Hand-over after the visit to the press shop

The customer runs its own lines and has its own mechanics. It wants a floor-standing six-axis robot arm with a magnetic gripper, to take heavy steel parts from pallets, turn them over and set them into machines. Lifting by hand is slow there, and people get hurt. With the sister plants we expect 400 arms a year.

What it must do:
- Carry 45 kg at the tool flange, gripper included, with the centre of mass up to 150 mm out from the flange and 180 mm off its axis. Another 35 kg of equipment rides on the forearm.
- Reach 2,230 mm from the base axis to the wrist centre.
- Hold steel parts at least 25 mm thick: 30 kg hanging below the gripper, 18 kg held level. A part must stay on if air or power fails.
- Serve stations all round, with no blind sector, and make a half turn fully loaded at full reach within 2 s.
- Return to a taught point within ±0.1 mm.

Where it stands:
- Everything that doesn't turn must fit on a plinth 900 mm deep and 750 mm wide. We drill the plinth to suit.
- The floor and the crane allow 750 kg for the arm without gripper.
- There is dust and splashed coolant: IP64.
- The supply is 400 V three-phase, good for 15 kW, and air at 6 bar. The control cabinet is a separate job; its two floor cables end in heavy-duty connectors of size 24 B.
- Other tools must fit too, so the flange follows ISO 9409-1-100-6-M8.

The mechanics asked for two things. They want to change any motor without taking the arm apart. And when somebody drives an axis into its end stop at full speed, they want to swap the damaged parts and run again in the same shift.

The designer's answer:

**What the load asks at full stretch**

I divide the reach first: 350 mm from the base axis A1 to the shoulder A2, 850 mm to the elbow A3, then 1,020 mm along and 145 mm up to the wrist centre. Stretched out, that is 350 + 850 + 1,030 = 2,230 mm.

The load's centre can lie √(320² + 180²) = 367 mm from the wrist centre, because the flange is 170 mm out and the load another 150. With link arm, forearm and wrist estimated at 85, 136 and 35 kg, the shoulder holds about 3,600 N m with the arm level: 990 from the load, 370 from the forearm equipment, the rest from the arm. The elbow holds about 1,160 N m.

A spring or gas counterbalance would allow a smaller shoulder motor. The elbow's 14 N m motor would give 14 × 173 × 0.85 = 2,060 N m there, so a balancer would have to supply 1,540 N m and become one more item to service. A 27 N m motor gives 3,965 N m continuously and 9,550 at peak. I leave the balancer out.

A1, A2 and A3 get cycloidal reducers of 141, 173 and 141 to 1. Their own angular-contact bearings carry the joint, so the link arm stands on one side only. A forked link arm with a second bearing would need the place where the shoulder motor sits on its axis. A1 gives 7,790 N m at peak; A3 gives 1,600 continuously and 4,000 at peak, limited by its reducer.

**Castings**

At 400 a year, sand casting suits the large links: patterns pay, die-casting tools of this size don't, and weldments would need many plates and the same machining. Base and column are ductile iron, since weight there costs the motors little. Link arm, forearm, extension, fork and swing housing are aluminium A356. The link arm's walls are about 17 mm at mid-length, where even the shoulder's peak torque bends it with less than 25 MPa. Stiffness and pouring set the wall, not strength. On A1 to A3, the seats for reducer case and motor are cut from one side, so that pinion and cranks run in line.

**Three shafts through one forearm**

Motors in the wrist would be the direct way. But three of 5.5 kg, moved 1.35 m forward from behind the elbow, add 220 N m to both shoulder and elbow, and make the wrist bulky. I put them behind the elbow, where they balance a little of the forearm, and drive through concentric shafts: a 46 mm tube for A4, a 31 mm tube for A5, and a bar ground to 15 mm for A6. A4 and A5 are driven by T5 belts; A6's motor sits in line on a splined end.

The bar is the hard one. A6 turns at 322°/s through 80 to 1, which is 4,290 rpm, and a 15 mm bar held only at its ends, 1.1 m apart, whirls at about 1,500. Two needle bearings inside the A5 tube cut the longest span to 497 mm, and the figure rises to 7,400 rpm, taken as hinged on stiff supports. The tube has a steady bearing of its own at the forearm's nose.

Every long shaft is keyed at one end and slides in a spline at the other, with an end gap of at least 3 mm, so heat doesn't load the bearings.

In the fork, mitre gears run in oil behind lip seals, and a dry AT5 belt under each side cover takes the motion to the wrist axis. A gear train would need oil there too. A5's peak torque pulls its belt with 223 N; I estimate the teeth at 380 N at full speed. An eccentric roller sets the tension.

The load's place decides the wrist:
- A4 and A5 hold 45 × 9.81 × 0.367 = 162 N m, and about 8 for the wrist's own weight, against 184 and 180.
- A6 holds 45 × 9.81 × 0.18 = 79 N m, against 82.

These margins are thin, and the controller has to reduce acceleration with heavy offset loads.

**More than a full turn, and still a stop**

A fixed stop can't allow 370°. So a pin under the column pushes a slider along a rod, 55 mm to either side, and the turn ends at ±186°. The pin is soft C45, 36 mm thick, and is meant to bend in a crash; its 42 mm shank should stay straight enough to slip out of its seat. A2, A3 and A5 meet polyurethane buffers.

The motor and pinion fill A1's centre, so cables can't pass there. The harness lies in a loop round the pedestal, inside a sheet drum that leaves over 100 mm round the pedestal, less at the rear post, for the 42 mm conduit. It rises through the column's plate, climbs inside the link arm and enters the forearm through a steel sleeve, which also serves as A3's stop. A second conduit carries air and valve leads outside the link arm.

**Gripper and bought parts**

The magnet is switched by air and stays on without it. It holds 5,000 N on 25 mm steel. With a 33 kg part hanging and friction of 0.25, that resists (5,000 − 324) × 0.25 = 1,170 N of sliding; I estimate that an emergency stop asks 770 N. But coolant can bring the friction down to about 0.1 and the grip to 470 N, and then the part flies off. The gripper needs stops at the part's edges, to be worked out for the customer's parts; their weight comes off the payload. An electromagnet would need a backup battery.

I buy motors with brakes, reducers, mitre gears, side pulleys, belts, bearings, seals, valves, connectors and the magnet.

**Putting it together, and taking it apart**

A1's reducer goes into the column, and both are bolted to the base from below. The shoulder drive and link arm follow. The forearm is built on the bench with its drives and tubes, then bolted to the link arm. The wrist is built up on the arm, one shaft at a time, so that each spline finds its socket. Harness, drum, boxes and gripper come last.

For service, A1's motor lifts out upwards, A2's and A3's draw out to the left, and the wrist motors to the rear. Two covered ports in the motor plate let a hook hold each belt open. The brake leaves with its motor, so the arm must be propped first, and the reducer of A2 or A3 drained.

**Against the brief**

None of the changes that I ask for in this text is in the model below yet, and they all hold up its release.

- 45 kg at the stated offset, plus 35 kg: met for holding at wrist and elbow, at 170 of 180 N m on A5 (the estimated 8 could double), 79 of 82 on A6 and 1,160 of 1,600 on A3. Not shown at the shoulder: 3,600 of 3,965 N m leaves 9% on estimated masses, which have to be worked out from the model.
- Reach: met, 2,230 mm.
- Parts of 30 and 18 kg: to be checked by weighing the gripper with its stops, since its 11 kg are an estimate. Held level, an 18 kg part 25 mm thick and the 11 kg gripper ask about 165 N m of A5's 180; a part about 200 mm thick takes it to the limit. So the stops may weigh 15 / (9.81 × 0.62) = 2.5 kg at most with the thin part, and less with a thicker one. Grip in an emergency stop is missed on wet parts, and is to be tested with the stops fitted; parts thinner than 25 mm hold less well.
- Part stays on without air or power: met without air, by the magnet's type. When only the power fails, the valves mustn't switch it off, so the magnet's valve returns to its holding side by spring; that is to be tested. But the brakes close too, so with wet parts this is missed until the gripper has its stops.
- All-round service: met, 370°.
- Half turn in 2 s: to be tested. At 128°/s it takes 1.4 s, which leaves 0.6 s for speeding up and braking. A1's peak torque could do that with 2,100 kg m²; I estimate under 1,000.
- ±0.1 mm: to be tested; I expect ±0.06.
- Plinth: met, 792 of 900 mm deep over the rear boxes and 644 of 750 wide.
- Mass: met, 671 of 750 kg by estimate.
- IP64: to be tested.
- 15 kW: A2 and A3 lifting together at full speed and stretch draw 7.5 + 3.0 = 10.5 kW. A2's peak torque at full speed would alone draw 65 × 308 = 20 kW, so the controller must cap the drives' total; acceleration under that cap is to be tested. The motors suit 400 V; what is left of the 6 bar at the magnet has to be worked out.
- Tool flange and floor connectors: met, by six M8 on a 100 mm circle, a 63 mm recess and two 24 B sockets.
- Motor change: met by the layout; the time is to be tested.
- Crash at full speed: for A1, a new pin should do after blows of up to about 1,600 J. At full load and stretch I estimate 2,100 J, and then the bent pin strikes the column, so that case is missed. The column's slot round the pin must be wider, so that the pin can bend further; its width and the load on the stop have to be worked out, then tested. For A2 and A3 it is missed. Their buffers take about 110 J each, enough from 45% of full speed; after a faster crash the arm needs an overhaul. Larger buffers would cost travel. Crush tubes that can be swapped must replace them and take 110 / 0.45² = 540 J each, plus what the arm's weight adds while they give way; that share and the travel they cost have to be worked out. A5 is missed too: by volume its buffer takes about 42 J, and the load alone brings ½ × 45 × 0.367² × 4.28² = 55 J, so a larger buffer or a crush tube has to be worked out. A4 and A6 have no end stops; only the controller limits them.

Two weak spots remain in the cables. The tool conduit's loop at the elbow is short, and kinks when A3 works far below −60°; A3 can go to −120°, so the loop must get about 400 mm more before release. And the harness passes the rear post with only some 5 mm to spare, which I want to watch on the first arm. The tolerances there have to be added up first, and the clamps moved if they use up the gap.

design.py (build123d, millimetres) builds the pieces and their assembly, and ends with product, the parts list, where each made piece names the folder of its shop programs. Its other words: bodies: what moves as one, the first standing still; joins: how the copies of a body hold; joints: a tree, each at 0 in the pose drawn; stops: copies that meet at the end of a range; couples: gears, screws, belts and cables; cables: drawn only; order: each copy with the way it comes from, and how far; show: about six seconds of the product at work; stands: false if it is held, hung or bolted down; mounted: what a wall, door or bench holds; carries: the load of its use; yearly: how many are made in a year; spec: the ratings, loads, sizes and flows of such a product; drives: what moves each axis; tools: tool points with their payload. Part 1 of 5:

FILE: design.py
"""Six-axis industrial arm, 45 kg at 2230 mm, with a magnet gripper on its flange."""

import functools
import math
from bisect import bisect
from collections import namedtuple
from itertools import accumulate

from build123d import *


# ---------------------------------------------------------------- axes
A2_X, A2_Z = 350, 815  # shoulder, ahead of A1 and above the floor
LINK_L = 850  # A2 to A3
ARM_L, ARM_Z = 1020, 145  # A3 to the wrist centre, along and above
FLANGE_X = 170  # wrist centre to the tool face
POSE = {"A1": 90, "A2": -135, "A3": 138, "A4": 0, "A5": 82, "A6": 0}  # what the controller reads
TRAVEL = {"A1": (-185, 185), "A2": (-135, 35), "A3": (-120, 158), "A4": (-350, 350), "A5": (-119, 119), "A6": (-350, 350)}
SPEED = {"A1": 128, "A2": 102, "A3": 128, "A4": 260, "A5": 245, "A6": 322}

X, Y, Z = Vector(1, 0, 0), Vector(0, 1, 0), Vector(0, 0, 1)
SIDE = Plane((0, 0, 0), X, -Y)  # seen from the right: x ahead, y up

# ---------------------------------------------------------------- shop sizes
STOCK = 3  # on cast faces that are machined
LEAD = 0.5  # lead-in on turned edges and milled seats
RING_ENTRY = (2, 30)  # lead-in of a seat into which an O-ring is pushed: long, and its angle to the axis
SLIP, TIGHT, SNUG = 0.04, 0.04, 0.012  # play of a spigot, grip of a press fit and of a bearing seat (m5, N7)
KEY_PLAY, PIN_PLAY, RING_GRIP = 0.03, 0.03, 0.08  # play of a hub's keyway and of the hole that slips over a dowel; grip of a thin pressed ring
PILOT_PLAY, MOTOR_PLAY = 0.2, 0.08  # where a seat is too large for the boring head, and is milled
CORD, CORD_ROOM = 2, (2.7, 1.55)  # O-rings between two faces; their room, wide and deep, squeezes them by 22%
POINT = 140  # drill point
PITCH = {3: 0.5, 4: 0.7, 5: 0.8, 6: 1, 8: 1.25, 10: 1.5, 12: 1.75, 16: 2}
CLEAR = {3: 3.4, 4: 4.5, 5: 5.5, 6: 6.6, 8: 9, 10: 11, 12: 13.5, 16: 17.5}
SHEET_HOLE = 7  # for M6 in bent and rolled sheet
HEAD = {3: (5.5, 2.5), 4: (7, 3), 5: (8.5, 4), 6: (10, 5), 8: (13, 6), 10: (16, 8), 12: (18, 10), 16: (24, 14)}  # ISO 4762: head, key
WASHER = {5: (5.3, 10, 1), 6: (6.7, 11, 1), 8: (8.7, 14, 1), 12: (12.7, 24, 2.5), 16: (16.7, 30, 3)}  # bore, outside, thickness
KEY = {5: (5, 3), 6: (6, 3.5), 10: (8, 5)}  # DIN 6885 by width: height, depth in the shaft
# DIN 471 and 472: groove, thickness, groove width, radial width, height of the lugs. 42 is a snap ring SB 42, which has no lugs to meet the gear's hub
CLIP = {20: (19, 1.2, 1.3, 2.6, 4), 25: (23.9, 1.2, 1.3, 3, 4.4), 30: (28.6, 1.5, 1.6, 3.5, 5), 50: (47, 2, 2.15, 5.1, 6.9),
        35: (37, 1.5, 1.6, 3.4, 5.4), 42: (43.2, 1.5, 1.6, 2.3, 0), 55: (58, 2, 2.15, 5, 6.8), 75: (78, 2.5, 2.65, 6.6, 7.8)}
DOWEL, WRIST_DOWEL, STOP_DOWEL = (8, 20), (6, 30), (12, 28)  # ISO 2338
DOWEL_SLOT = 1  # a dowel's play along the radius of a reducer's flange: the spigot centres the reducer, and the dowel only sets its angle
B6006, B6009, B6806, B6816, B6907, B6910 = (30, 55, 13), (45, 75, 16), (30, 42, 7), (80, 100, 10), (35, 55, 10), (50, 72, 12)  # ISO 15: bore, outside, width
B7202, B63004, HK1516 = (15, 35, 11), (20, 42, 16), (15, 21, 16)  # angular contact, wide, and drawn cup with needles
# Sliding splines have involute teeth. The hob cuts them to full depth at 25 degrees, where DIN 5480 has stub teeth at 30
SPLINE_MODULE, SPLINE_ANGLE, SPLINE_PLAY, HOB_RUN_OUT, BROACH_RUN_OUT = 0.6, 25, 0.04, 8, 4

# A machined feature, entered from the plane "at" toward its -z. kind: drill, tap, ream, flat (flat-bottomed), seat (with a lead-in), entry (with an O-ring's), bore (without),
# lead (the lead-in alone), recess, boss, groove, face, pocket, outline, keyseat.
# above: metal that stands over the plane; start: the diameter that is open before, or from which a boss is cut down.
Cut = namedtuple("Cut", "name kind at points d depth above start", defaults=(0, 0))
# A turned piece about z: (diameter, z) along its outside and its bore, and (diameter, from, to) for each groove, and for each undercut in which a blind keyway's slotting tool runs out.
Round = namedtuple("Round", "outside inside grooves undercuts", defaults=((), (), ()))
CENTRE = [(0, 0)]


def face(x, y, z, out, right=None):
    """The plane through a point that looks toward out."""
    return Plane((x, y, z), right or (Y if abs(out.X) > 0.9 else X), out)


def polar(radius, angle):
    return radius * math.cos(math.radians(angle)), radius * math.sin(math.radians(angle))


def ring(circle, count, start=0.0):
    return [polar(circle / 2, start + k * 360 / count) for k in range(count)]


def grid(xs, ys):
    return [(x, y) for y in ys for x in xs]


def both(v):
    return -v, v


def across(width, height, x=0, y=0):
    """Two corners of a rectangle."""
    return [(x + s * width / 2, y + s * height / 2) for s in both(1)]


def steps(start, *parts):
    """A stepped profile from z = start: each part is (diameter, the z where it ends)."""
    ends = [start, *(z for _, z in parts)]
    return [p for (d, z), before in zip(parts, ends) for p in ((d, before), (d, z))]


def lands(profile):
    """Its cylinders: diameter, from and to."""
    return [(d, start, end) for (d, start), (next_d, end) in zip(profile, profile[1:]) if d == next_d]


def clip_groove(size, z, side):
    """For a circlip beside z, on its far (1) or near (-1) side."""
    return CLIP[size][0], *sorted((z, z + side * CLIP[size][2]))


def spline_sizes(count):
    """Diameters: over the teeth, of the relief behind them, and of the bore and the undercut of their socket."""
    return [round(SPLINE_MODULE * (count + teeth) + more, 1) for teeth, more in ((2, 0), (-2.5, -0.2), (-2, 0.1), (2, 1))]


def ring_room(name, at, spigot, start):
    """For an O-ring round a spigot."""
    return Cut(f"{name} O-ring room", "recess", at, CENTRE, spigot + 2 * CORD_ROOM[0], CORD_ROOM[1], 0, start)


def ring_step(at, width, height):
    """For an O-ring round a box's rim; the lid lands on the metal inside it."""
    return Cut("O-ring step", "outline", at, across(width - 2 * CORD_ROOM[0], height - 2 * CORD_ROOM[0]), 2 * (BOX_R - CORD_ROOM[0]), CORD_ROOM[1], 0, CORD_ROOM[0] + 1)


def dowel_holes(at, points, dowel, depth, slip=False):
    return Cut("dowel holes", "ream", at, points, dowel[0] + PIN_PLAY * slip, depth)


def setting_slot(at, start, end, depth):
    """Along the plane's x. A setting plate drops into such slots on two links when their axis stands at zero."""
    return Cut("setting slot", "keyseat", at, [(start, 0), (end, 0)], SETTING_W, depth)


def keyway_reach(shaft, width):
    """From the axis to the floor of a hub's keyway, DIN 6885."""
    return shaft / 2 + KEY[width][0] - KEY[width][1] + 0.3


# ---------------------------------------------------------------- motors and main reducers
Motor = namedtuple("Motor", "square length corner flange spigot circle screw shaft shaft_l key key_at sockets rated peak brake kg")  # torques at standstill
MAIN_MOTOR = Motor(192, 230, 248, 16, 180, 215, 12, 32, 50, 10, (8, 44), (135, 185), 27, 65, 60, 23)
SHOULDER_MOTOR = MAIN_MOTOR._replace(length=200, sockets=(120, 170), kg=22)  # the short model, which stays inside the shoulder
ELBOW_MOTOR = Motor(155, 230, 196, 14, 130, 165, 10, 32, 50, 10, (8, 44), (180, 212), 14, 40, 32, 15)
WRIST_MOTOR = Motor(100, 172, 124, 10, 80, 100, 6, 19, 40, 6, (18, 38), (100, 140), 3.2, 10, 4, 5.5)  # a stronger brake would overload A6's gear in an emergency stop
SPIGOT_H = 4
SOCKET_OUT, SOCKET_Y, PLUG_Y, PLUG_THREAD = 18, -30, -14, 23  # angled M23 x 1 connectors
Coding = namedtuple("Coding", "name length keys key_w")
CODINGS = Coding("Motor", 55, 1, 5), Coding("Resolver", 50, 3, 2)  # neither plug enters the other's socket
PLUG_INSERT, PLUG_IN, PLUG_KEY_R = 16, 8, 9.5

# Cycloidal units. z = 0 is the seat of the case, the motor lies toward -z, the carrier's face at +z.
Frame = namedtuple("Frame", "body flange circle screws screw spigot flange_t face carrier bolt_circle bolt module motor_at motor plug_r pin_circle pin throw crank cam")
LARGE = Frame(284, 325, 304, 16, 12, 25, 25, 100, 240, 200, 16, 1.25, 48, MAIN_MOTOR, 114, 260, 10, 1.5, 26, 44)
SMALL = Frame(200, 238, 219, 12, 10, 20, 20, 84, 168, 140, 12, 1, 42, ELBOW_MOTOR, 87, 184, 7, 1.1, 18, 24)
Stage = namedtuple("Stage", "frame pinion planet")
STAGE = {"A1": Stage(LARGE, 22, 77), "A2": Stage(LARGE, 17, 73), "A3": Stage(SMALL, 18, 63)}
PINS = 40  # of the pin ring: ratios 141, 172.8 and 141
LOBE_PHASE = 90 / PINS  # with which one cycloid disc, turned over, serves as the other
PLANET_W, PLANET_DOWN, PINION_W, PILOT_H = 12, 24, 16, 6
PINION_SLEEVE, PINION_RELIEF, PINION_UNDERCUT, PINION_SCREW, OIL_PLUG = 46, (20, 6), 39.5, 8, 12
# Zeroing: a dial gauge on a cartridge's plunger finds the lowest point of a notch on the next link; the part with the notch is dowelled, and the notch is left bare.
# A4, A5 and A6 have setting slots on their left sides
GAUGE_L, GAUGE_HEX, SETTING_W, NOTCH_D, NOTCH_ANGLE = {"Short": 24, "Long": 46}, 17, 6, 6, {"A2": 45, "A3": 20}  # the notches are met with the link arm upright and the forearm level
GAUGE_GAP = 2  # from a plunger's tip to the face that has the notch
BACKLASH = 0.05  # of the module, on each wheel


def case_points(f):
    return ring(f.circle, f.screws, 180 / f.screws)


def carrier_points(f):
    """Three bolts between each two cranks."""
    return [polar(f.bolt_circle / 2, a + b) for a in (60, 180, 300) for b in (-22, 0, 22)]


def crank_radius(s):
    return s.frame.module * (s.pinion + s.planet) / 2


def pinion_end(f):
    """From the motor's face."""
    return f.motor_at + f.face - PLANET_DOWN + (PLANET_W + PINION_W) / 2


def pinion_round(s):
    f, end = s.frame, pinion_end(s.frame)
    relief = (f.module * (s.pinion - 3), end - 2 * PINION_W, end - PINION_W)  # run-out for the hob
    return Round(steps(SPIGOT_H + 1, (PINION_SLEEVE, f.motor.shaft_l + 12), (f.module * (s.pinion + 2), end)),
                 steps(SPIGOT_H + 1, (f.motor.shaft, f.motor.shaft_l), (PINION_RELIEF[0], f.motor.shaft_l + PINION_RELIEF[1]), (CLEAR[PINION_SCREW], end)), [relief],
                 [(PINION_UNDERCUT, f.motor.key_at[1] + 2, f.motor.shaft_l)])


def gear_side(name, seat, f):
    """What a housing has for a reducer's case. The motor's seat is cut from this side too, so that pinion and cranks run in line."""
    return [Cut(f"{name} flange face", "recess", seat, CENTRE, f.flange + 7, 0, STOCK, f.body - 2 * STOCK),
            Cut(f"{name} case seat", "entry", seat, CENTRE, f.body, f.spigot + 3, 0, f.motor.spigot - 2 * STOCK),
            Cut(f"{name} case threads", "tap", seat, case_points(f), f.screw, 28), dowel_holes(seat, [(f.circle / 2, 0)], DOWEL, DOWEL[1] / 2),
            Cut(f"{name} motor seat", "bore", seat.offset(-f.spigot - 1), CENTRE, f.motor.spigot + MOTOR_PLAY, f.motor_at - f.spigot + STOCK, 0, f.motor.spigot - 2 * STOCK)]


def motor_side(name, seat, f):
    """What the same housing has for the motor and the oil plugs."""
    at, m, wall = Plane(seat.offset(-f.motor_at).origin, seat.x_dir, -seat.z_dir), f.motor, f.motor_at - f.spigot - 3
    return [Cut(f"{name} motor face", "recess", at, CENTRE, m.corner + 4, 0, STOCK, m.spigot - 2 * STOCK),
            ring_room(f"{name} motor", at, m.spigot, m.spigot), Cut(f"{name} motor seat", "lead", at.offset(-CORD_ROOM[1]), CENTRE, m.spigot + MOTOR_PLAY, LEAD),
            Cut(f"{name} motor threads", "tap", at, ring(m.circle, 4, 45), m.screw, wall + 4),
            Cut(f"{name} oil holes", "tap", at, ring(2 * f.plug_r, 2, 90), OIL_PLUG, wall + 4)]


# ---------------------------------------------------------------- base
FOOT_D, FOOT_T, FOOT_CIRCLE, FOOT_PAD = 644, 32, 584, 56
FOOT_BOLTS = [polar(FOOT_CIRCLE / 2, a + b) for a in (0, 180) for b in (-50, 0, 50)]  # M20, clear of the post
FOOT_PINS = ring(FOOT_CIRCLE, 2, 25)
PEDESTAL_D, PEDESTAL_WALL, PEDESTAL_TOP_T = (320, 292), 15, 30
A1_SEAT_Z = 557
A1_OUT_Z = A1_SEAT_Z - LARGE.face
DRUM_R, DRUM_T, DRUM_Z, DRUM_ARC = 270, 2, (FOOT_T + 1, 472), (-61, 89.8)  # each half runs from the rear post to the front seam
RIM_TOP, RIM_T, DRUM_SCREW_Z, DRUM_SCREWS = 62, 14, 47, (-45, 14.4, 73.8)
POST_W, POST_Y, POST_BACK, POST_TOP = 240, -275, -247, 448  # the rear post carries the boxes and the stop
WINDOW_Z, WINDOW_D, ENTRY_X, ENTRY_RIM = 190, 120, 29, 6  # each conduit leaves the box through a grommet
CONDUIT_D = 42  # corrugated, NW 36: the harness and the tool's conduit
POST_FACE = face(0, POST_Y, WINDOW_Z, -Y)
BOX_BOLTS = grid(both(90), both(110))
STOP_Z, STOP_R, STOP_SIZE = 412, 305, (230, 62, 76)  # A1's trailing stop: height of its rod, radius of its track, housing
STOP_POCKET, STOP_ROD_D, STOP_TRAVEL, SLIDER_W, SLIDER_LUG, SLIDER_TOP = (180, 44, 63), 25, 55, 40, 20, 473  # it ends the travel at 186 degrees
SLIDER_NOSE, SLIDER_NOSE_Z = 60, 21  # over the buffers; it lands on the housing when they have given a third
RING_BUFFER = (STOP_POCKET[0] - SLIDER_W) / 2 - STOP_TRAVEL
A1_GAUGE_AT, A1_NOTCH_X = (-315, 135), -105
STOP_BOLTS, STOP_DOWELS, STOP_DOWEL_IN = grid(both(103), both(24)), grid(both(103), [0]), 16  # the dowels take a crash's shear, and keep the notch in its place
A1_OUT = face(0, 0, A1_OUT_Z + PILOT_H, Z)
BASE_UNDER = [Cut("A1 bolt faces", "flat", face(0, 0, A1_OUT_Z - PEDESTAL_TOP_T, -Z), carrier_points(LARGE), WASHER[LARGE.bolt][1] + 1, 0, STOCK),
              Cut("foot pads", "recess", face(0, 0, 0, -Z), FOOT_BOLTS, FOOT_PAD + 7, 0, STOCK),
              Cut("floor bolt holes", "drill", face(0, 0, 0, -Z), FOOT_BOLTS, 22, FOOT_T + 1)]
CLAMP_SCREWS, CLAMP_UP, CLAMP_FOOT, CLAMP_PAD = grid(both(26), [0]), 37, 10, (76, 46)
FOOT_CLAMP_R, FOOT_CLAMP_H, FOOT_CLAMP_RIB, RIB_DRAFT = 166, 150, 24, 1  # the fixed ends of both loops in the drum, on two ribs of the pedestal
FOOT_RIB_AT = [face(*polar(FOOT_CLAMP_R, a), FOOT_T, Z, Vector(*polar(1, a + 90))) for a in (225, 315)]
FOOT_CLAMP_AT = [Plane(at.location * Rot(90 - RIB_DRAFT, 0, 0) * Pos(0, FOOT_CLAMP_H)) for at in FOOT_RIB_AT]
EARTH_SCREW, EARTH_DEPTH = 6, 13  # the paint is scraped off under each lug
EARTH_LUG_HOLE = 6.4  # hole in the palm
EARTH_LUG_B = 10  # palm width
EARTH_LUG_T = 1.7  # palm thickness
EARTH_LUG_L = 23  # length overall
EARTH_LUG_TUBE = 5.5  # tube diameter
EARTH_LUG_INNER = 3.8  # tube bore
EARTH_LUG_BARREL = 8  # tube length for the crimp
BASE_EARTH = [face(*polar(222, 295), FOOT_T, Z, -X), face(*polar(FOOT_CIRCLE / 2, 115), FOOT_T, Z)]  # for the harness's earth, and outside for the cabinet's
DRAIN_X, DRAIN_Z, DRAIN_D, DRAIN_FACE = 95, A1_OUT_Z - 15, 8, 147  # A1's oil drains through the pedestal's side
BASE_TOP = [Cut("pedestal top", "face", A1_OUT, across(PEDESTAL_D[1] + 8, PEDESTAL_D[1] + 8), 0, 0, STOCK),
            Cut("A1 carrier seat", "seat", A1_OUT, CENTRE, LARGE.carrier, PILOT_H),
            Cut("A1 bolt holes", "drill", A1_OUT.offset(-PILOT_H), carrier_points(LARGE), CLEAR[LARGE.bolt], PEDESTAL_TOP_T + STOCK + 1),
            Cut("oil drain", "drill", A1_OUT.offset(-PILOT_H), [(DRAIN_X, 0)], DRAIN_D, A1_OUT_Z - DRAIN_Z + DRAIN_D / 2),
            Cut("washer faces", "flat", face(0, 0, FOOT_T - 2, Z), FOOT_BOLTS, 40, 0, 2)]
BASE_REAR = [Cut("post face", "face", POST_FACE, [(-POST_W / 2 - 15, FOOT_T + 6 - WINDOW_Z), (POST_W / 2 + 15, POST_TOP + 5 - WINDOW_Z)], 0, 0, 12),
             Cut("cable window", "recess", POST_FACE, CENTRE, WINDOW_D, 36),
             Cut("box threads", "tap", POST_FACE, BOX_BOLTS, 8, 18),
             Cut("stop threads", "tap", face(0, POST_Y, STOP_Z, -Y), STOP_BOLTS, 10, 36), dowel_holes(face(0, POST_Y, STOP_Z, -Y), STOP_DOWELS, STOP_DOWEL, STOP_DOWEL_IN)]
DRUM_ANGLES = [*DRUM_SCREWS, *(180 - a for a in DRUM_SCREWS)]
BASE_JIG = [Cut("drum threads", "tap", face(*polar(DRUM_R - DRUM_T, a), DRUM_SCREW_Z, Vector(*polar(1, a)), Z), CENTRE, 6, RIM_T + 3, 1) for a in DRUM_ANGLES]
BASE_DRAIN = [Cut("drain thread", "tap", face(DRAIN_FACE, 0, DRAIN_Z, X), CENTRE, OIL_PLUG, 16, 1), Cut("oil drain", "drill", face(DRAIN_FACE, 0, DRAIN_Z, X), CENTRE, DRAIN_D, DRAIN_FACE - DRAIN_X + 2)]
BASE_CLAMPS = [Cut("clamp threads", "tap", at, CLAMP_SCREWS, 6, 14, 1) for at in FOOT_CLAMP_AT]
BASE_FOOT = [Cut("locating pin holes", "ream", face(0, 0, STOCK, -Z), FOOT_PINS, 20, FOOT_T), *(Cut("earth thread", "tap", at, CENTRE, EARTH_SCREW, FOOT_T) for at in BASE_EARTH)]

# Junction boxes, each with z out from the post
PANEL_T, PANEL_W, PANEL_H = 5, 486, 160
BOX_W, BOX_H, BOX_D, BOX_R, BOX_WALL, BOX_FLOOR = 280, 300, 128, 12, 6, 9
LID_T, LID_SCREWS, LID_WINDOW = 6, grid(both(129), (-139, 0, 139)), (170, 26)
HOOD_W, HOOD_H, HOOD_D, HOOD_WALL, HOOD_Y = 240, 186, 56, 5, -46  # the resolver board's box, on the lid
HOOD_SCREWS = grid(both(106), both(79))
BOARD_W, BOARD_H, BOARD_T, BOARD_HOLES, BOARD_UP = 180, 100, 1.6, grid(both(84), both(44)), 12
BOARD_PLUGS = [22 * k for k in range(-3, 4)]  # along its upper edge: one for each resolver, then the controller's
SOCKET_X, SOCKET_BOX, SOCKET_SCREWS, SOCKET_INSERT = 193, (96, 156, 58), grid(both(39), both(69)), (36, 112)  # 24 B insert
LEAD_HOLE, LEAD_HOLE_Y, LEAD_HOLE_Z, BUSH_X = 25, 40, 30, (131, 160)  # a rubber bush joins each socket to the box
EARTH_BOSS = (20, 10)
PANEL_EARTH, BOX_EARTH, LID_EARTH = face(0, -42, PANEL_T, Z), face(-50, -100, BOX_FLOOR + EARTH_BOSS[1], Z), face(0, -70, 0, -Z)  # all inside the box
SHIELD_W, SHIELD_T, SHIELD_FOOT, SHIELD_L, SHIELD_ANGLE, SHIELD_SCREWS = 150, 2, 28, 78, 65, grid([-14], (-45, 0, 45))  # the sheet that slopes from the box's top up to the stop
BOX_DRAFT, SHIELD_Z = 1, 94
BOX_TOP = Plane((0, BOX_H / 2 - (BOX_D + STOCK - SHIELD_Z) * math.tan(math.radians(BOX_DRAFT)), SHIELD_Z), (0, *polar(1, -90 - BOX_DRAFT)), (0, *polar(1, -BOX_DRAFT)))  # at the sheet's bend, x toward the post
BOX_BACK = [Cut("back face", "face", face(0, 0, 0, -Z), across(BOX_W + 4, BOX_H + 4), 0, 0, 2 * STOCK),
            Cut("cable window", "recess", face(0, 0, 0, -Z), CENTRE, WINDOW_D, BOX_FLOOR + 1),
            ring_room("window", face(0, 0, 0, -Z), WINDOW_D, WINDOW_D),
            Cut("bolt holes", "drill", face(0, 0, 0, -Z), BOX_BOLTS, CLEAR[8], BOX_FLOOR + 1)]
BOX_FRONT = [Cut("rim", "face", face(0, 0, BOX_D, Z), BOX_BACK[0].points, 0, 0, STOCK),
             Cut("lid threads", "tap", face(0, 0, BOX_D, Z), LID_SCREWS, 6, 16),
             Cut("bolt faces", "flat", face(0, 0, BOX_FLOOR - 2, Z), BOX_BOLTS, 16, 0, 2), ring_step(face(0, 0, BOX_D, Z), BOX_W, BOX_H),
             Cut("earth thread", "tap", BOX_EARTH, CENTRE, EARTH_SCREW, EARTH_DEPTH, 1)]
BOX_JIG = [Cut("lead holes", "drill", face(s * BOX_W / 2, 0, LEAD_HOLE_Z, X * s), [(LEAD_HOLE_Y, 0)], LEAD_HOLE, 14) for s in both(1)]
BOX_JIG += [Cut("guard threads", "tap", BOX_TOP, SHIELD_SCREWS, 5, 9, 1)]
HOOD_BACK = [Cut("rim", "face", face(0, 0, 0, -Z), across(HOOD_W + 4, HOOD_H + 4), 0, 0, STOCK),
             Cut("screw holes", "drill", face(0, 0, 0, -Z), HOOD_SCREWS, CLEAR[6], HOOD_D + 1), ring_step(face(0, 0, 0, -Z), HOOD_W, HOOD_H)]
HOOD_FRONT = [Cut("counterbores", "flat", face(0, 0, HOOD_D, Z), HOOD_SCREWS, 12, 8)]
PANEL_JIG = [Cut("socket threads", "tap", face(x, 0, PANEL_T, Z), SOCKET_SCREWS, 5, PANEL_T + 2) for x in both(SOCKET_X)] + [Cut("earth thread", "tap", PANEL_EARTH, CENTRE, EARTH_SCREW, PANEL_T + 2)]
LID_JIG = [Cut("board box threads", "tap", face(0, HOOD_Y, LID_T, Z), HOOD_SCREWS, 6, LID_T + 2), Cut("standoff threads", "tap", face(0, HOOD_Y, LID_T, Z), BOARD_HOLES, 3, LID_T + 1),
           Cut("earth thread", "tap", LID_EARTH, CENTRE, EARTH_SCREW, LID_T + 2)]
LID_WINDOW_Y = HOOD_Y + BOARD_H / 2 + 18  # a lead's bend beyond the board's plugs

# The trailing stop, with x along its rod, y in from the track's middle toward the post and z up from the rod
STOP_BACK = STOP_R + POST_Y
STOP_TOP = [Cut("slider pocket", "pocket", face(0, 0, STOP_SIZE[2] / 2, Z), across(*STOP_POCKET[:2]), 19, STOP_POCKET[2]),
            Cut("zeroing notch", "drill", face(A1_NOTCH_X, STOP_R - math.sqrt(math.hypot(*A1_GAUGE_AT) ** 2 - A1_NOTCH_X ** 2), STOP_SIZE[2] / 2, Z), CENTRE, NOTCH_D, 0)]
STOP_FRONT = [Cut("bolt holes", "drill", face(0, STOP_BACK - STOP_SIZE[1], 0, -Y), STOP_BOLTS, CLEAR[10], STOP_SIZE[1] + 1),
              Cut("counterbores", "flat", face(0, STOP_BACK - STOP_SIZE[1], 0, -Y), STOP_BOLTS, 18, 10)]
STOP_REAR = [dowel_holes(face(0, STOP_BACK, 0, Y), STOP_DOWELS, STOP_DOWEL, STOP_DOWEL[1] - STOP_DOWEL_IN + 1, True)]
STOP_JIG = [Cut("rod seat", "ream", face(s * STOP_SIZE[0] / 2, 0, 0, X * s), CENTRE, STOP_ROD_D, 27) for s in both(1)]
SLIDER_Z = (-23, SLIDER_TOP - STOP_Z)
SLIDER_Y = STOP_POCKET[1] / 2 - 0.2
SLIDER_BORE = [Cut("rod bore", "seat", face(SLIDER_W / 2, 0, 0, X), CENTRE, STOP_ROD_D + 0.1, SLIDER_NOSE - 8)]
SLIDER_SIDES = [[Cut(name, "face", face(s * width / 2, 0, 0, X * s, Z), [(low, -SLIDER_Y - 3), (high, SLIDER_Y + 3)], 0, 0, (SLIDER_NOSE - width) / 2)
                 for name, width, low, high in (("buffer face", SLIDER_W, SLIDER_Z[0] - 3, SLIDER_NOSE_Z), ("lug", SLIDER_LUG, STOP_SIZE[2] / 2, SLIDER_Z[1] + 12))] for s in both(1)]
SLIDER_CORNERS = [Cut("nose corners", "outline", face(0, 0, STOP_SIZE[2] / 2, Z), across(SLIDER_NOSE, 2 * SLIDER_Y), SLIDER_NOSE - SLIDER_W, STOP_SIZE[2] / 2 - SLIDER_NOSE_Z + 0.5, 0, 1)]  # for the pocket's

# ---------------------------------------------------------------- rotating column
PLATE_R, PLATE_Z = 324, (478, 498)
TAIL_X, TAIL_Y = -335, (-110, 160)  # the plate's tail, under the cable cover
SLOT_X, SLOT_W, PORTAL_TOP, COVER_W, COVER_T, COVER_Z, COVER_X = (-322, -192), 184, 572, 216, 2, 590, -248
SHOULDER_R, SHOULDER_BORE, A2_SEAT_Y, COLUMN_WALL, MOTOR_OPENING, A1_BOSS_D = 170, 306, -100, 11, 304, 364
PLAN_Z = (485, 1000)  # the hood's outline from above, low and high
PLAN_LOW = [(560, -107), (420, -107), (300, -107), (200, -109), (108, -146), (5, -198), (-118, -198), (-218, -122), (-244, 0), (-228, 110), (-158, 200), (-30, 244), (120, 236), (260, 210), (400, 180), (560, 148)]
PLAN_TOP = [(560, -104), (420, -104), (300, -104), (200, -105), (104, -122), (0, -166), (-105, -164), (-195, -100), (-222, 0), (-205, 85), (-138, 158), (-25, 196), (120, 194), (260, 176), (400, 152), (560, 126)]
SLOPE_ANGLE, CHIN_ANGLE = 125, -42  # where back and chin leave the shoulder
EDGE_R = 14
LUG_X, LUG_Y, LUG_TOP, LUG_HOLES_Z = (-42, 84), (-218, 254), 684, (592, 658)  # for the fork pockets
LUG_THREAD_IN, EYE_AT = 14, (A2_X, 100)  # threads in the lugs' tops and on the shoulder
BUFFER, ARM_BUFFER = (28, 16), (32, 32)  # A5's; A2's and A3's. These take 110 J each, which stops the loaded arm from 45% of its speed; after a faster crash the arm is overhauled
A2_STOP_R, A2_LUG_ANGLE, A2_LUG, A2_BUFFER_Y, A2_BUFFER_PITCH = 202, 22, (70, 44), 124, 34
STRIKE = [(-34, 137), (34, 137), (34, 90), (-50, 30), (-50, 96), (-34, 96)]  # section of a stop lug: out from the buffers' track, and to the right
STRIKE_T = 44
STRIKE_AT = {side: face(A2_X, 0, A2_Z, -Y).location * Rot(0, 0, -limit - A2_LUG_ANGLE) * Pos(A2_STOP_R, side * (A2_LUG[1] / 2 + ARM_BUFFER[1] + 2), 0) for limit, side in zip(TRAVEL["A2"], (1, -1))}
SIDE_HOLE, SIDE_HOLE_D = (142, 668), 56
COLUMN_CLAMPS, CHIN_CLAMP = [(282, 222), (276, -88), (288, 138), (292, 112)], 150  # radius and angle on the plate, two for each conduit; down the chin
# with the set screw in the portal's front undone, the pin drops out, or is drawn by the thread in its tip
PIN_D, PIN_TIP, PIN_SHANK, PIN_SLIP, PIN_Z, PIN_SEAT_Z = 36, 28, 42, 0.1, (453, 577), 522
PIN_BLOCK, PIN_SLOT, PIN_SCREW, PIN_SCREW_Z, PIN_GROOVE = (80, 120), 72, (6, 10), 536, 39.5
STOP_PIN = Round([(PIN_TIP, PIN_Z[0]), (PIN_TIP, SLIDER_TOP + 2), (PIN_D, SLIDER_TOP + 8), (PIN_D, PIN_SEAT_Z - 5), (PIN_SHANK - PIN_SLIP, PIN_SEAT_Z), (PIN_SHANK - PIN_SLIP, PIN_Z[1])], (),
                 [(PIN_GROOVE, *(PIN_SCREW_Z + z for z in both(PIN_SCREW[0] / 2)))])
PIN_JIG = [Cut("puller thread", "tap", face(0, 0, PIN_Z[0], -Z), CENTRE, 12, 18)]
PIN_BLOCK_X = STOP_R - 10
LOCK_W, LOCK_L, LOCK_T, LOCK_ANGLE = 28, 28, 2, 50  # the plate that locks A1's gauge cartridge
A1_SEAT, A2_SEAT = face(0, 0, A1_SEAT_Z, -Z, -X), face(A2_X, A2_SEAT_Y, A2_Z, -Y, -X)
COLUMN_UNDER = [*gear_side("A1", A1_SEAT, LARGE), Cut("stop pin seat", "seat", face(STOP_R, 0, PIN_SEAT_Z, -Z), CENTRE, PIN_SHANK, PIN_Z[1] - PIN_SEAT_Z, 1)]
COLUMN_TOP = [*motor_side("A1", A1_SEAT, LARGE), Cut("cover ledge", "face", face(0, 0, COVER_Z, Z), [(COVER_X - 32, -COVER_W / 2 - 5), (COVER_X + 1, COVER_W / 2 + 5)], 0, 0, 18),
              Cut("cover threads", "tap", face(COVER_X - 10, 0, COVER_Z, Z), grid([0], both(55)), 6, 12)]
COLUMN_RIGHT = [*(c._replace(d=2 * SHOULDER_R + 6, above=9) if c.kind == "recess" else c for c in gear_side("A2", A2_SEAT, LARGE)),
                Cut("fork pocket threads", "tap", face(0, LUG_Y[0], 0, -Y), grid(LUG_X, LUG_HOLES_Z), 16, 24, 3)]
COLUMN_LEFT = [*motor_side("A2", A2_SEAT, LARGE), Cut("fork pocket threads", "tap", face(0, LUG_Y[1], 0, Y, -X), grid([-x for x in LUG_X], LUG_HOLES_Z), 16, 24, 3)]
COLUMN_CLAMP_AT = [face(*polar(r, a), PLATE_Z[1], Z, Vector(*polar(1, a + 90))) for r, a in COLUMN_CLAMPS]
COLUMN_CLAMP_AT += [Plane(Vector(A2_X, 0, A2_Z) + SIDE.from_local_coords(Vector(*polar(SHOULDER_R, CHIN_ANGLE)) + Vector(*polar(CHIN_CLAMP, CHIN_ANGLE - 90))), Y, SIDE.from_local_coords(polar(1, CHIN_ANGLE)))]
A1_GAUGE, COLUMN_EARTH = face(*A1_GAUGE_AT, PLATE_Z[1], Z, Vector(*polar(1, LOCK_ANGLE))), face(160, -250, PLATE_Z[1], Z, -X)
COLUMN_JIG = [*(Cut("clamp threads", "tap", at, CLAMP_SCREWS, 6, 22) for at in COLUMN_CLAMP_AT), Cut("gauge thread", "tap", A1_GAUGE, CENTRE, 10, 23),
              Cut("earth thread", "tap", COLUMN_EARTH, CENTRE, EARTH_SCREW, 22), Cut("cover threads", "tap", face(TAIL_X, 0, sum(PLATE_Z) / 2, -X), grid(both(101), [0]), 6, 14)]
COLUMN_THREADS = [Cut("lock plate thread", "tap", A1_GAUGE, [(LOCK_L, 0)], 5, 10, 1), Cut("shoulder thread", "tap", face(*EYE_AT, A2_Z + SHOULDER_R, Z), CENTRE, 10, 9, 1),
                  Cut("lug threads", "tap", face(0, 0, LUG_TOP - 2, Z), grid(LUG_X, (LUG_Y[0] + LUG_THREAD_IN, LUG_Y[1] - LUG_THREAD_IN)), 8, 8, 1),
                  Cut("stop pin screw thread", "tap", face(PIN_BLOCK_X + PIN_BLOCK[0] / 2, 0, PIN_SCREW_Z, X), CENTRE, PIN_SCREW[0], 13, 1)]

# ---------------------------------------------------------------- link arm: x from A2 to A3, z out to the right
LINK_IN, LINK_PARTING, A2_HUB_R, A3_HUB_R = 141, 175, 163, 147
LINK_ROWS = [(x, -w, w, LINK_IN, top, n, LINK_PARTING) for x, w, top, n in (
    (-A2_HUB_R, A2_HUB_R, 264, (4, 9)), (20, 162, 290, (4, 9)), (130, 146, 303, (3.2, 9)), (260, 128, 303, (2.6, 9)), (450, 119, 300, (2.3, 9)),
    (620, 120, 297, (2.3, 9)), (735, 132, 292, (2.6, 9)), (855, 146, 260, (4, 9)), (LINK_L + A3_HUB_R, A3_HUB_R, 246, (4, 9)))]
LINK_CORE = [(60, -84, 84, 158, 284, (3, 4), 215), (150, -108, 108, 158, 291, (2.8, 4), 202), (260, -108, 108, 158, 288, (2.5, 4), 196), (450, -101, 101, 158, 283, (2.2, 4), 196),
             (620, -102, 102, 158, 280, (2.2, 4), 196), (720, -96, 96, 158, 281, (2.4, 4), 202), (800, -76, 76, 158, 270, (2.6, 4), 212)]
LINK_OUT = LARGE.face - A2_SEAT_Y  # both carriers' faces
A3_SEAT_Y = SMALL.face - LINK_OUT
Hub = namedtuple("Hub", "x frame right skirt opening floor")
HUBS = {"A2": Hub(0, LARGE, X, 292, 240, 230), "A3": Hub(LINK_L, SMALL, -X, 244, 236, 222)}
LINK_CLAMP_X, LINK_CLAMP_Z, HUB_CLAMP_X = (200, 630), 307, {"A2": 60, "A3": LINK_L - 60}  # outside for the tool's conduit, on the hubs' floors for the harness
SLEEVE_AT, SLEEVE_D, SLEEVE_BORE, SLEEVE_OUT = (238, 82), 56, 42, 186  # the forearm's conduit sleeve is also its stop
A3_STOP_R, A3_PAD_ANGLE, A3_BUFFER_Z = 244, 26.5, 152
LINK_INNER = [c for n, h in HUBS.items() for c in (
    Cut(f"{n} carrier seat", "seat", face(h.x, 0, LINK_OUT - PILOT_H, -Z, h.right), CENTRE, h.frame.carrier, PILOT_H, 0, h.frame.carrier * 0.6),
    Cut(f"{n} bolt holes", "drill", face(h.x, 0, LINK_OUT, -Z, h.right), carrier_points(h.frame), CLEAR[h.frame.bolt], h.floor + STOCK + 1 - LINK_OUT))]
LINK_OUTER = [Cut(f"{n} bolt faces", "flat", face(h.x, 0, h.floor, Z, h.right), carrier_points(h.frame), WASHER[h.frame.bolt][1] + 1, 0, STOCK) for n, h in HUBS.items()]
LINK_CLAMP_AT = [face(x, 0, LINK_CLAMP_Z, Z) for x in LINK_CLAMP_X]
HUB_CLAMP_AT = [face(x, 0, HUBS[a].floor + STOCK, Z) for a, x in HUB_CLAMP_X.items()]
LINK_PADS = [c for at in LINK_CLAMP_AT for c in (Cut("clamp pad", "face", at, across(84, 54), 0, 0, STOCK), Cut("clamp threads", "tap", at, CLAMP_SCREWS, 6, 12))]
A2_LUG_AT = face(*polar(A2_STOP_R, -A2_LUG_ANGLE), A2_BUFFER_Y, -Z, Vector(*polar(1, -A2_LUG_ANGLE)))
LUG_RIB_X, LUG_RIB_Y, LUG_RIB = 195, -85, ((LINK_IN + 8, 130, 30), (A2_BUFFER_Y - 12, 26, 22))  # a rib runs out from the lug along the arm: height, length and width of its foot and its top
A2_BUFFER_AT = [Plane(A2_LUG_AT.from_local_coords((u, s * A2_LUG[1] / 2)), Z, A2_LUG_AT.y_dir * s) for s in both(1) for u in both(A2_BUFFER_PITCH / 2)]
A3_BUFFER_AT = [face(LINK_L - polar(A3_STOP_R, A3_PAD_ANGLE)[0], s * polar(A3_STOP_R, A3_PAD_ANGLE)[1], A3_BUFFER_Z, Vector(*polar(1, s * (90 - A3_PAD_ANGLE))), Z) for s in both(1)]
LINK_GAUGE_AT = [Plane(Vector(h.x, 0, LINK_PARTING) + out * (h.frame.body / 2 + GAUGE_GAP + length), Z, out)
                 for h, length, out in zip(HUBS.values(), GAUGE_L.values(), (Vector(*polar(1, 135)), Vector(*polar(1, -70))))]
LINK_EARTH = face(0, -45, HUBS["A2"].floor + STOCK, Z)
LINK_JIG = [Cut("earth thread", "tap", LINK_EARTH, CENTRE, EARTH_SCREW, EARTH_DEPTH, 1), *(Cut("clamp threads", "tap", at, CLAMP_SCREWS, 6, 12, 1) for at in HUB_CLAMP_AT),
            *(Cut("buffer thread", "tap", at, CENTRE, 8, 15) for at in A2_BUFFER_AT + A3_BUFFER_AT), *(Cut("gauge thread", "tap", at, CENTRE, 10, 34) for at in LINK_GAUGE_AT)]

# ---------------------------------------------------------------- forearm: origin on A3, x toward the wrist
ARM_REAR, ARM_FRONT, ARM_D, ARM_WALL, EXTENSION_L = -226, 425, 178, 12, 200
ARM_ROWS = [(ARM_REAR + 10, -50, 238, -114, 114, 6, 0), (-150, -98, 240, -111, 113, 5, 0), (-60, -136, 242, -92, 111, 4.5, 0), (40, -138, 242, -88, 111, 4.5, 0), (130, -98, 240, -88, 107, 4, 0),
            (220, -20, 238, -90, 98, 3, 0), (300, 48, 235, -89, 90, 2.2, 0), (350, 57, 233, -88, 88, 2, 0), (ARM_FRONT - 14, 58, 232, -87, 87, 2, 0)]
BACK_W, BACK_H, BACK_Z, BACK_R, BACK_T, BACK_RIM = 232, 296, 94, 34, 15, 15  # the motor plate and the flange under it
BACK_SCREWS = [*grid(both(108.5), (-22, 79, 180)), *grid(both(50), (-46.5, 234.5))]  # their counterbores stand clear of the belt motors' holes
BELT_PITCH, BELT_TEETH, BELT_W, PULLEY_TEETH = 5, 105, 16, 44  # T5
BELT_C = (BELT_TEETH - PULLEY_TEETH) * BELT_PITCH / 2
MOTOR_Y = 62
MOTOR_Z = ARM_Z - math.sqrt(BELT_C ** 2 - MOTOR_Y ** 2)
BELT_LEAN = math.degrees(math.acos(MOTOR_Y / BELT_C))
WRIST_MOTOR_AT = {"A4": (-MOTOR_Y, MOTOR_Z), "A5": (MOTOR_Y, MOTOR_Z), "A6": (0, ARM_Z)}
GROMMETS, GROMMET_D, BACK_EARTH = grid(both(76), [194]), 36, (-76, 150)  # a motor's plug passes a grommet's hole beside the other leads
GROMMET_BORES = [[(-5, 0, 6), (5, 0, 8), (0, 9, 5)], [(x, y, 8 if x > 0 else 6) for x, y in grid(both(5), both(5))]]  # one for each lead
ELBOW_BORES = [(-6, 0, 10), (6, 0, 6)]
MOTOR_FACE = ARM_REAR - BACK_T
WEB_X, A4_BEARING_X, A3_POCKET = (-165, -126), -158, 210
TUBE_D, TUBE_WALL, TUBE_X, TUBE_SEAT, NOSE_T = 54, 2, (-136, 396), 54.3, 42  # the guard tube keeps the leads off the A4 shaft
JOINT_PILOT, JOINT_SCREWS, JOINT_DOWEL = 130, ring(102, 8, 22.5), ring(102, 1)  # forearm to extension
DECK_X, DECK_W, DECK_Z, DECK_T, DECK_DROP, DECK_BOLTS = (-172, 215), 248, 250, 6, 36, grid((-100, 180), both(40))  # valve plate
KEEL = [(-135, -95), (-28, -196), (22, -200), (30, -120)]  # transport lug under the elbow
PORT_AT, PORT_D, A3_LEAD_AT = (-170, 140), 30, (128, 150)  # belt inspection port; way out for A3's leads
PORT_COVER_D, PORT_COVER_T, PORT_SCREWS = 54, 6, ring(43, 2, 90)
BELT_PORTS = grid(both(72), [88])  # in the motor plate: a hook holds each belt open for its motor's pulley, and a meter reads its tension
A3_SEAT = face(0, A3_SEAT_Y, 0, -Y)
SLEEVE_FACE = face(SLEEVE_AT[0], A3_SEAT_Y, SLEEVE_AT[1], -Y)
PORT_FACE, LEAD_FACE = face(PORT_AT[0], -112, PORT_AT[1], -Y), face(A3_LEAD_AT[0], 84, A3_LEAD_AT[1], Y)
ARM_RIGHT = [Cut("A3 flange face", "recess", A3_SEAT, CENTRE, SMALL.flange + 22, 0, 5, SMALL.body - 2 * STOCK),
             *(c._replace(depth=SMALL.spigot + 1, start=SMALL.body - 2 * STOCK) if c.kind == "entry" else c for c in gear_side("A3", A3_SEAT, SMALL)[1:]),
             Cut("sleeve face", "recess", SLEEVE_FACE, CENTRE, 82, 0, STOCK), Cut("sleeve seat", "seat", SLEEVE_FACE, CENTRE, SLEEVE_D - 6, 52),
             Cut("port face", "recess", PORT_FACE, CENTRE, PORT_COVER_D + 2, 0, STOCK), Cut("port", "recess", PORT_FACE, CENTRE, PORT_D, 20),
             ring_room("port", PORT_FACE, PORT_D, PORT_D), Cut("port cover threads", "tap", PORT_FACE, PORT_SCREWS, 4, 14)]
PORT_COVER = Round(steps(-11, (PORT_D - PILOT_PLAY, 0), (PORT_COVER_D, PORT_COVER_T)))
PORT_COVER_CUTS = [Cut("screw holes", "drill", face(0, 0, PORT_COVER_T, Z), PORT_SCREWS, CLEAR[4], PORT_COVER_T + 1), Cut("counterbores", "flat", face(0, 0, PORT_COVER_T, Z), PORT_SCREWS, 8, 4)]
ARM_LEFT = [*motor_side("A3", A3_SEAT, SMALL), Cut("grommet face", "recess", LEAD_FACE, CENTRE, 44, 0, 6), Cut("lead hole", "recess", LEAD_FACE, CENTRE, 34, 16)]
ARM_BACK = [Cut("rear face", "face", face(ARM_REAR, 0, 0, -X, -Y), across(BACK_W + 6, BACK_H + 6, y=BACK_Z), 0, 0, 5),
            Cut("plate threads", "tap", face(ARM_REAR, 0, 0, -X, -Y), BACK_SCREWS, 6, 15),
            Cut("A4 bearing seat", "seat", face(WEB_X[0], 0, ARM_Z, -X), CENTRE, B6009[1], A4_BEARING_X + B6009[2] - WEB_X[0], 0, 66),
            Cut("circlip groove", "groove", face(A4_BEARING_X - CLIP[75][2], 0, ARM_Z, -X), CENTRE, CLIP[75][0], CLIP[75][2], 0, B6009[1]),
            Cut("guard tube seat", "seat", face(TUBE_X[0], 0, ARM_Z, -X), CENTRE, TUBE_SEAT, WEB_X[1] - TUBE_X[0] + 2, 1, TUBE_D - 2 * STOCK)]
ARM_NOSE = [Cut("front face", "recess", face(ARM_FRONT, 0, ARM_Z, X), CENTRE, ARM_D + 8, 0, 5, 66), Cut("extension seat", "seat", face(ARM_FRONT, 0, ARM_Z, X), CENTRE, JOINT_PILOT, PILOT_H, 0, 66),
            Cut("extension threads", "tap", face(ARM_FRONT - PILOT_H, 0, ARM_Z, X), JOINT_SCREWS, 10, 23), dowel_holes(face(ARM_FRONT - PILOT_H, 0, ARM_Z, X), JOINT_DOWEL, DOWEL, DOWEL[1] / 2),
            Cut("guard tube seat", "seat", face(TUBE_X[1], 0, ARM_Z, X), CENTRE, TUBE_SEAT, TUBE_X[1] - ARM_FRONT + NOSE_T + 2, 1, TUBE_D - 2 * STOCK)]
ARM_THREADS = [Cut("side thread", "tap", face(*at, -Y), CENTRE, 6, 6, 3) for at in ((-90, -110, 158), (300, -88, 168))]
ARM_TOP = [*(Cut("valve plate pad", "face", face(x, 0, DECK_Z, Z), across(44, 128), 0, 0, 5) for x, _ in DECK_BOLTS[:2]), Cut("valve plate threads", "tap", face(0, 0, DECK_Z, Z), DECK_BOLTS, 8, 16.5)]
BACK_AT = face(0, 0, BACK_T, Z)  # the motor plate has x across, y up and z to the rear
BELT_MOTORS = [(-y, z) for y, z in (WRIST_MOTOR_AT["A4"], WRIST_MOTOR_AT["A5"])]

BACK_CUTS = [Cut("belt motor seats", "recess", BACK_AT, BELT_MOTORS, WRIST_MOTOR.spigot + 8, BACK_T + 0.5),  # each motor goes in toward the shafts, where its belt is slack, and is drawn out to tension it
             Cut("grommet holes", "recess", BACK_AT, GROMMETS, GROMMET_D, BACK_T + 0.5),
             Cut("screw holes", "drill", BACK_AT, BACK_SCREWS, CLEAR[6], BACK_T), Cut("counterbores", "flat", BACK_AT, BACK_SCREWS, 11, 7),
             Cut("belt motor threads", "tap", BACK_AT, [(u + x, v + y) for x, y in BELT_MOTORS for u, v in ring(WRIST_MOTOR.circle, 4, 45)], 5, BACK_T + 2),
             Cut("A6 motor seat", "seat", BACK_AT, [(0, ARM_Z)], WRIST_MOTOR.spigot, BACK_T + 0.5),
             Cut("A6 motor and earth threads", "tap", BACK_AT, [*((u, v + ARM_Z) for u, v in ring(WRIST_MOTOR.circle, 4, 45)), BACK_EARTH], 6, BACK_T + 2),
             Cut("belt ports", "recess", BACK_AT, BELT_PORTS, PORT_D, BACK_T + 0.5), ring_room("port", BACK_AT, PORT_D, PORT_D)._replace(points=BELT_PORTS),
             Cut("port cover threads", "tap", BACK_AT, [(u + x, v + y) for x, y in BELT_PORTS for u, v in PORT_SCREWS], 4, BACK_T + 2)]
DECK_CLAMP, VALVE_AT, VALVE_BOX, REGULATOR_AT, REGULATOR_BOX = (-134, -82), (95, -78), (130, 70, 45), (-32, -82), (84, 56, 60)
DECK_JIG = [Cut("clamp threads", "tap", face(*DECK_CLAMP, DECK_T, Z), CLAMP_SCREWS, 6, DECK_T + 2),
            *(Cut("valve threads", "tap", face(*at, DECK_T, Z), grid(both(box[0] / 2 - 7), [0]), 5, DECK_T + 2) for at, box in ((VALVE_AT, VALVE_BOX), (REGULATOR_AT, REGULATOR_BOX)))]
SLEEVE_IN, SLEEVE_GRIP, GLAND_FLOOR = 44, 0.09, 4
SLEEVE = Round(steps(-SLEEVE_IN, (SLEEVE_D - 6 + SLEEVE_GRIP, 0), (SLEEVE_D, SLEEVE_OUT + A3_SEAT_Y)), steps(-SLEEVE_IN, (SLEEVE_BORE, SLEEVE_OUT + A3_SEAT_Y)))

# Round pieces on the forearm's line have z = x of the forearm, less their own start
WRIST_X = ARM_FRONT + EXTENSION_L
NECK_D, WRIST_PILOT, WRIST_SCREWS, WRIST_PIN, WRIST_SCREW_DOWN = 144, 150, ring(162, 12), ring(162, 1, 15), 20  # the screws go in from the front, under the A4 reducer's flange
EXTENSION = Round([(JOINT_PILOT - PILOT_PLAY, -PILOT_H), (JOINT_PILOT - PILOT_PLAY, 0.2), (NECK_D, 0.2), (NECK_D, 85), (ARM_D, 160), (ARM_D, EXTENSION_L)], steps(-PILOT_H, (72, 22), (WRIST_PILOT, EXTENSION_L)))
EXTENSION_CORE = [(66, -PILOT_H - 30), (66, 20), (124, 20), (124, 90), (142, 165), (142, EXTENSION_L + 30)]
EXTENSION_REAR = [Cut("screw holes", "drill", face(0, 0, -PILOT_H, -Z), JOINT_SCREWS, CLEAR[10], 27), dowel_holes(face(0, 0, -PILOT_H, -Z), JOINT_DOWEL, DOWEL, DOWEL[1] / 2 + 1, True),
                  Cut("bearing seat", "seat", face(0, 0, -PILOT_H, -Z), CENTRE, B6910[1], B6910[2] + 0.1, 0, EXTENSION_CORE[0][0])]  # the forearm's nose closes it
EXTENSION_FRONT = [Cut("wrist threads", "tap", face(0, 0, EXTENSION_L, Z), WRIST_SCREWS, 6, 18), Cut("screw faces", "flat", face(0, 0, 18, Z), JOINT_SCREWS, 18, 0, 2),
                   dowel_holes(face(0, 0, EXTENSION_L, Z), WRIST_PIN, WRIST_DOWEL, WRIST_DOWEL[1] / 2)]

# ---------------------------------------------------------------- wrist, inside
WRIST_RATIO = 80
A4_SEAT_X = 680
A4_BODY, A4_FLANGE, A4_FLANGE_T, A4_DEPTH, A4_OUT, A4_OUT_D, A4_PILOT, A4_BORE, A4_INPUT_D, A4_INPUT_Z = 140, 175, 14, 40, 30, 118, 70, 46, 64, -48  # hollow strain wave unit, size 40, ordered with a centring recess
A4_CASE_POINTS, A4_OUT_POINTS, A4_INPUT_POINTS = ring(158, 12, 15), ring(88, 12, 15), ring(55, 6, 30)
A4_OUT_THREAD, A4_INPUT_THREAD = 9, 4.5  # deep
A4_RACE_D, A4_RACE_Z = 66, (-36, -28)
INPUT_L = A4_SEAT_X - WRIST_X
INPUT_HOUSING = Round(steps(-5, (WRIST_PILOT - PILOT_PLAY, 0), (ARM_D, INPUT_L)), steps(-5, (A4_BODY, INPUT_L)))
A4_PIN_ANGLE = 7.5
A4_PIN, A4_PIN_IN = ring(158, 1, A4_PIN_ANGLE), 8  # one dowel passes a slot in the reducer's flange into the seal ring
INPUT_FRONT = [Cut("reducer threads", "tap", face(0, 0, INPUT_L, Z), A4_CASE_POINTS, 6, 15), Cut("counterbores", "flat", face(0, 0, INPUT_L, Z), WRIST_SCREWS, 11, WRIST_SCREW_DOWN),
               Cut("screw holes", "drill", face(0, 0, INPUT_L - WRIST_SCREW_DOWN, Z), WRIST_SCREWS, CLEAR[6], INPUT_L - WRIST_SCREW_DOWN + 1), dowel_holes(face(0, 0, INPUT_L, Z), A4_PIN, WRIST_DOWEL, A4_PIN_IN)]
INPUT_REAR = [dowel_holes(face(0, 0, 0, -Z), [(x, -y) for x, y in WRIST_PIN], WRIST_DOWEL, WRIST_DOWEL[1] / 2 + 1, True)]
GUARD_L, GUARD_SEAT, SEAL = 32, 16, (120, 140, 12)
GUARD = Round([(ARM_D, 0), (ARM_D, 6), (150, GUARD_L)], steps(0, (A4_BODY, GUARD_L)))
A4_SLOT_R = 74
GUARD_CUTS = [Cut("counterbores", "flat", face(0, 0, GUARD_SEAT, Z), A4_CASE_POINTS, 11, 0, GUARD_L - GUARD_SEAT), Cut("screw holes", "drill", face(0, 0, GUARD_SEAT, Z), A4_CASE_POINTS, CLEAR[6], GUARD_SEAT + 1),
              setting_slot(face(0, 0, GUARD_L, Z), A4_SLOT_R + SETTING_W / 2, ARM_D / 2, 10)]
GUARD_REAR = [dowel_holes(face(0, 0, 0, -Z), [(x, -y) for x, y in A4_PIN], WRIST_DOWEL, WRIST_DOWEL[1] - A4_PIN_IN - A4_FLANGE_T + 1, True)]
TRACK_BORE, TRACK_L, TRACK_LEAD = 114, 12.5, (115.5, 4)  # the seal's hardened track, with the entry cone of ISO 6194
WEAR_SLEEVE = Round([(TRACK_LEAD[0], 0), (SEAL[0], TRACK_LEAD[1]), (SEAL[0], TRACK_L)], steps(0, (TRACK_BORE - RING_GRIP, TRACK_L)))
HUB_L = 31
A4_HUB_CUTS = [Cut("screw holes", "drill", face(0, 0, -HUB_L, -Z), A4_INPUT_POINTS, CLEAR[4], HUB_L + 0.5)]
# A dry AT5 belt runs in each side cover, at 16 m/s at the most. A5's peak torque pulls with 223 N; the teeth bear 380 N at its full speed
SIDE_TEETH, SIDE_BELT_TEETH, SIDE_BELT_W, SIDE_W, SIDE_Z = 44, 120, 16, 19, 85
APEX = -(SIDE_BELT_TEETH - SIDE_TEETH) * BELT_PITCH / 2  # where both mitre pairs meet, from the wrist centre
MITRE_TEETH, MITRE_BACK, MITRE_LARGE, MITRE_SMALL = 25, 53, (2.5, 11), (1.5, 7)  # mounting distance; module and face width
SHIM = 0.5  # each mitre gear is set to its mounting distance by a pack of shims, picked in steps of 0.05; a pack is drawn as one ring
# Long shafts: stock and its bore, from and to along the forearm; the seat, key width and key of the end that has a tight hub, and that alone locates the shaft; teeth and length of the spline that slides at the other end
Shaft = namedtuple("Shaft", "bar bore ends d key key_at teeth spline")
SHAFTS = {"A4": Shaft(46, 36, (-178, 414), 45, 6, (-176, -160), 74, 19),
          "A5": Shaft(31, 20.6, (-222, 703), 30, 5, (-219, -203), 48, 22),
          "A6": Shaft(15.88, 0, (-255, ARM_L + APEX + MITRE_BACK), 15, 5, (856, 881), 23, 24)}  # 5/8 inch bar; between its ends it is hardened and ground for the needles and the seal
SPLINE_X = {a: (s.ends[0], s.ends[0] + s.spline) if a == "A6" else (s.ends[1] - s.spline, s.ends[1]) for a, s in SHAFTS.items()}
RELIEF_X = {a: (end, end + HOB_RUN_OUT) if a == "A6" else (start - HOB_RUN_OUT, start) for a, (start, end) in SPLINE_X.items()}  # the floor of the hob's relief
END_GAP, END_CHAMFER, RELIEF_R, NEEDLE_PLAY = 3, 1, 3, 0.02  # the gap beyond each spline takes up tolerances and heat
A5_BEARING_X, NOSE_BEARING_X = -195, ARM_FRONT - PILOT_H
SHOULDER_X = {"A4": A4_BEARING_X + B6009[2], "A5": A5_BEARING_X + B6006[2]}
SUPPORT_RING = {"A4": (45, 55, 3), "A5": (30, 42, 2.5)}  # DIN 988, hardened and sharp-edged: it lies on the tube's low step, and gives the bearing its full abutment
# Against whirl, the A5 tube has a steady in the extension shaft's bell, which runs in a bearing of the extension, and the A6 shaft slides through two needle bearings in the A5 tube.
STEADY_X, NEEDLE_IN, NEEDLE_GRIP = NOSE_BEARING_X + B6910[2] - B6806[2], 206, 0.03
A5_ENDS = [face(0, 0, x, Z * s) for x, s in zip(SHAFTS["A5"].ends, both(1))]
NEEDLE_JIG = [c for at in A5_ENDS for c in (Cut("lead bore", "drill", at, CENTRE, HK1516[1] + 0.5, NEEDLE_IN - 2), Cut("needle bearing seat", "ream", at, CENTRE, HK1516[1] - NEEDLE_GRIP, NEEDLE_IN + HK1516[2] + 2))]
A4_TIP, A4_RELIEF, A4_SOCKET, A4_UNDERCUT = spline_sizes(SHAFTS["A4"].teeth)
A5_SOCKET, A5_UNDERCUT = spline_sizes(SHAFTS["A5"].teeth)[2:]
A6_SOCKET = spline_sizes(SHAFTS["A6"].teeth)[2]
BELL_X, BELL_D, HUB_SPLINE_X = (TUBE_X[1] + 2, SHAFTS["A4"].ends[1] + BROACH_RUN_OUT), 56, (604, 628)
EXTENSION_SHAFT = Round(steps(BELL_X[0], (BELL_D, NOSE_BEARING_X), (B6910[0] + SNUG, NOSE_BEARING_X + B6910[2] + 6), (A4_TIP, HUB_SPLINE_X[1])),
                        [*steps(BELL_X[0], (A4_SOCKET, BELL_X[1])), *steps(BELL_X[1] + 1.5, (B6806[1] - SNUG, STEADY_X + B6806[2]), (SHAFTS["A4"].bore, HUB_SPLINE_X[1]))],
                        [clip_groove(42, STEADY_X, -1), clip_groove(50, NOSE_BEARING_X + B6910[2], 1), (A4_RELIEF, HUB_SPLINE_X[0] - HOB_RUN_OUT, HUB_SPLINE_X[0])], [(A4_UNDERCUT, SHAFTS["A4"].ends[1], BELL_X[1])])
A4_HUB = Round(steps(-HUB_L, (72, 3)), steps(-HUB_L, (A4_SOCKET, 0), (A4_INPUT_D, 3)))
Belt = namedtuple("Belt", "under tip root back")  # from the pitch diameter down to the rim; a tooth's widths; the thickness behind the teeth
T5, AT5, TOOTH_H = Belt(0.83, 1.76, 2.64, 1), Belt(1.22, 2.5, 3.6, 1.5), 1.2
PULLEY_OD = round(PULLEY_TEETH * BELT_PITCH / math.pi - T5.under, 1)
PULLEY_MODULE, PULLEY_SHIFT, PULLEY_ANGLE, PULLEY_PLAY = 1.5, 1, 20, 0.25  # the hob's settings for the T5 groove: 3.0 wide at the rim, 1.85 at the belt tooth's tip, 2 deep. Its flanks are slightly curved
PULLEY_X, PULLEY_FACE = {"A4": -199, "A5": -222}, 19
RIM_BORE, RIM_D, RIM_SHEET, RIM_SEAT = 62, 75, 1, 1.5  # flanges on the driven pulleys guide the belts. They are pressed on, and the seat's lip is rolled over them; the lip is left straight
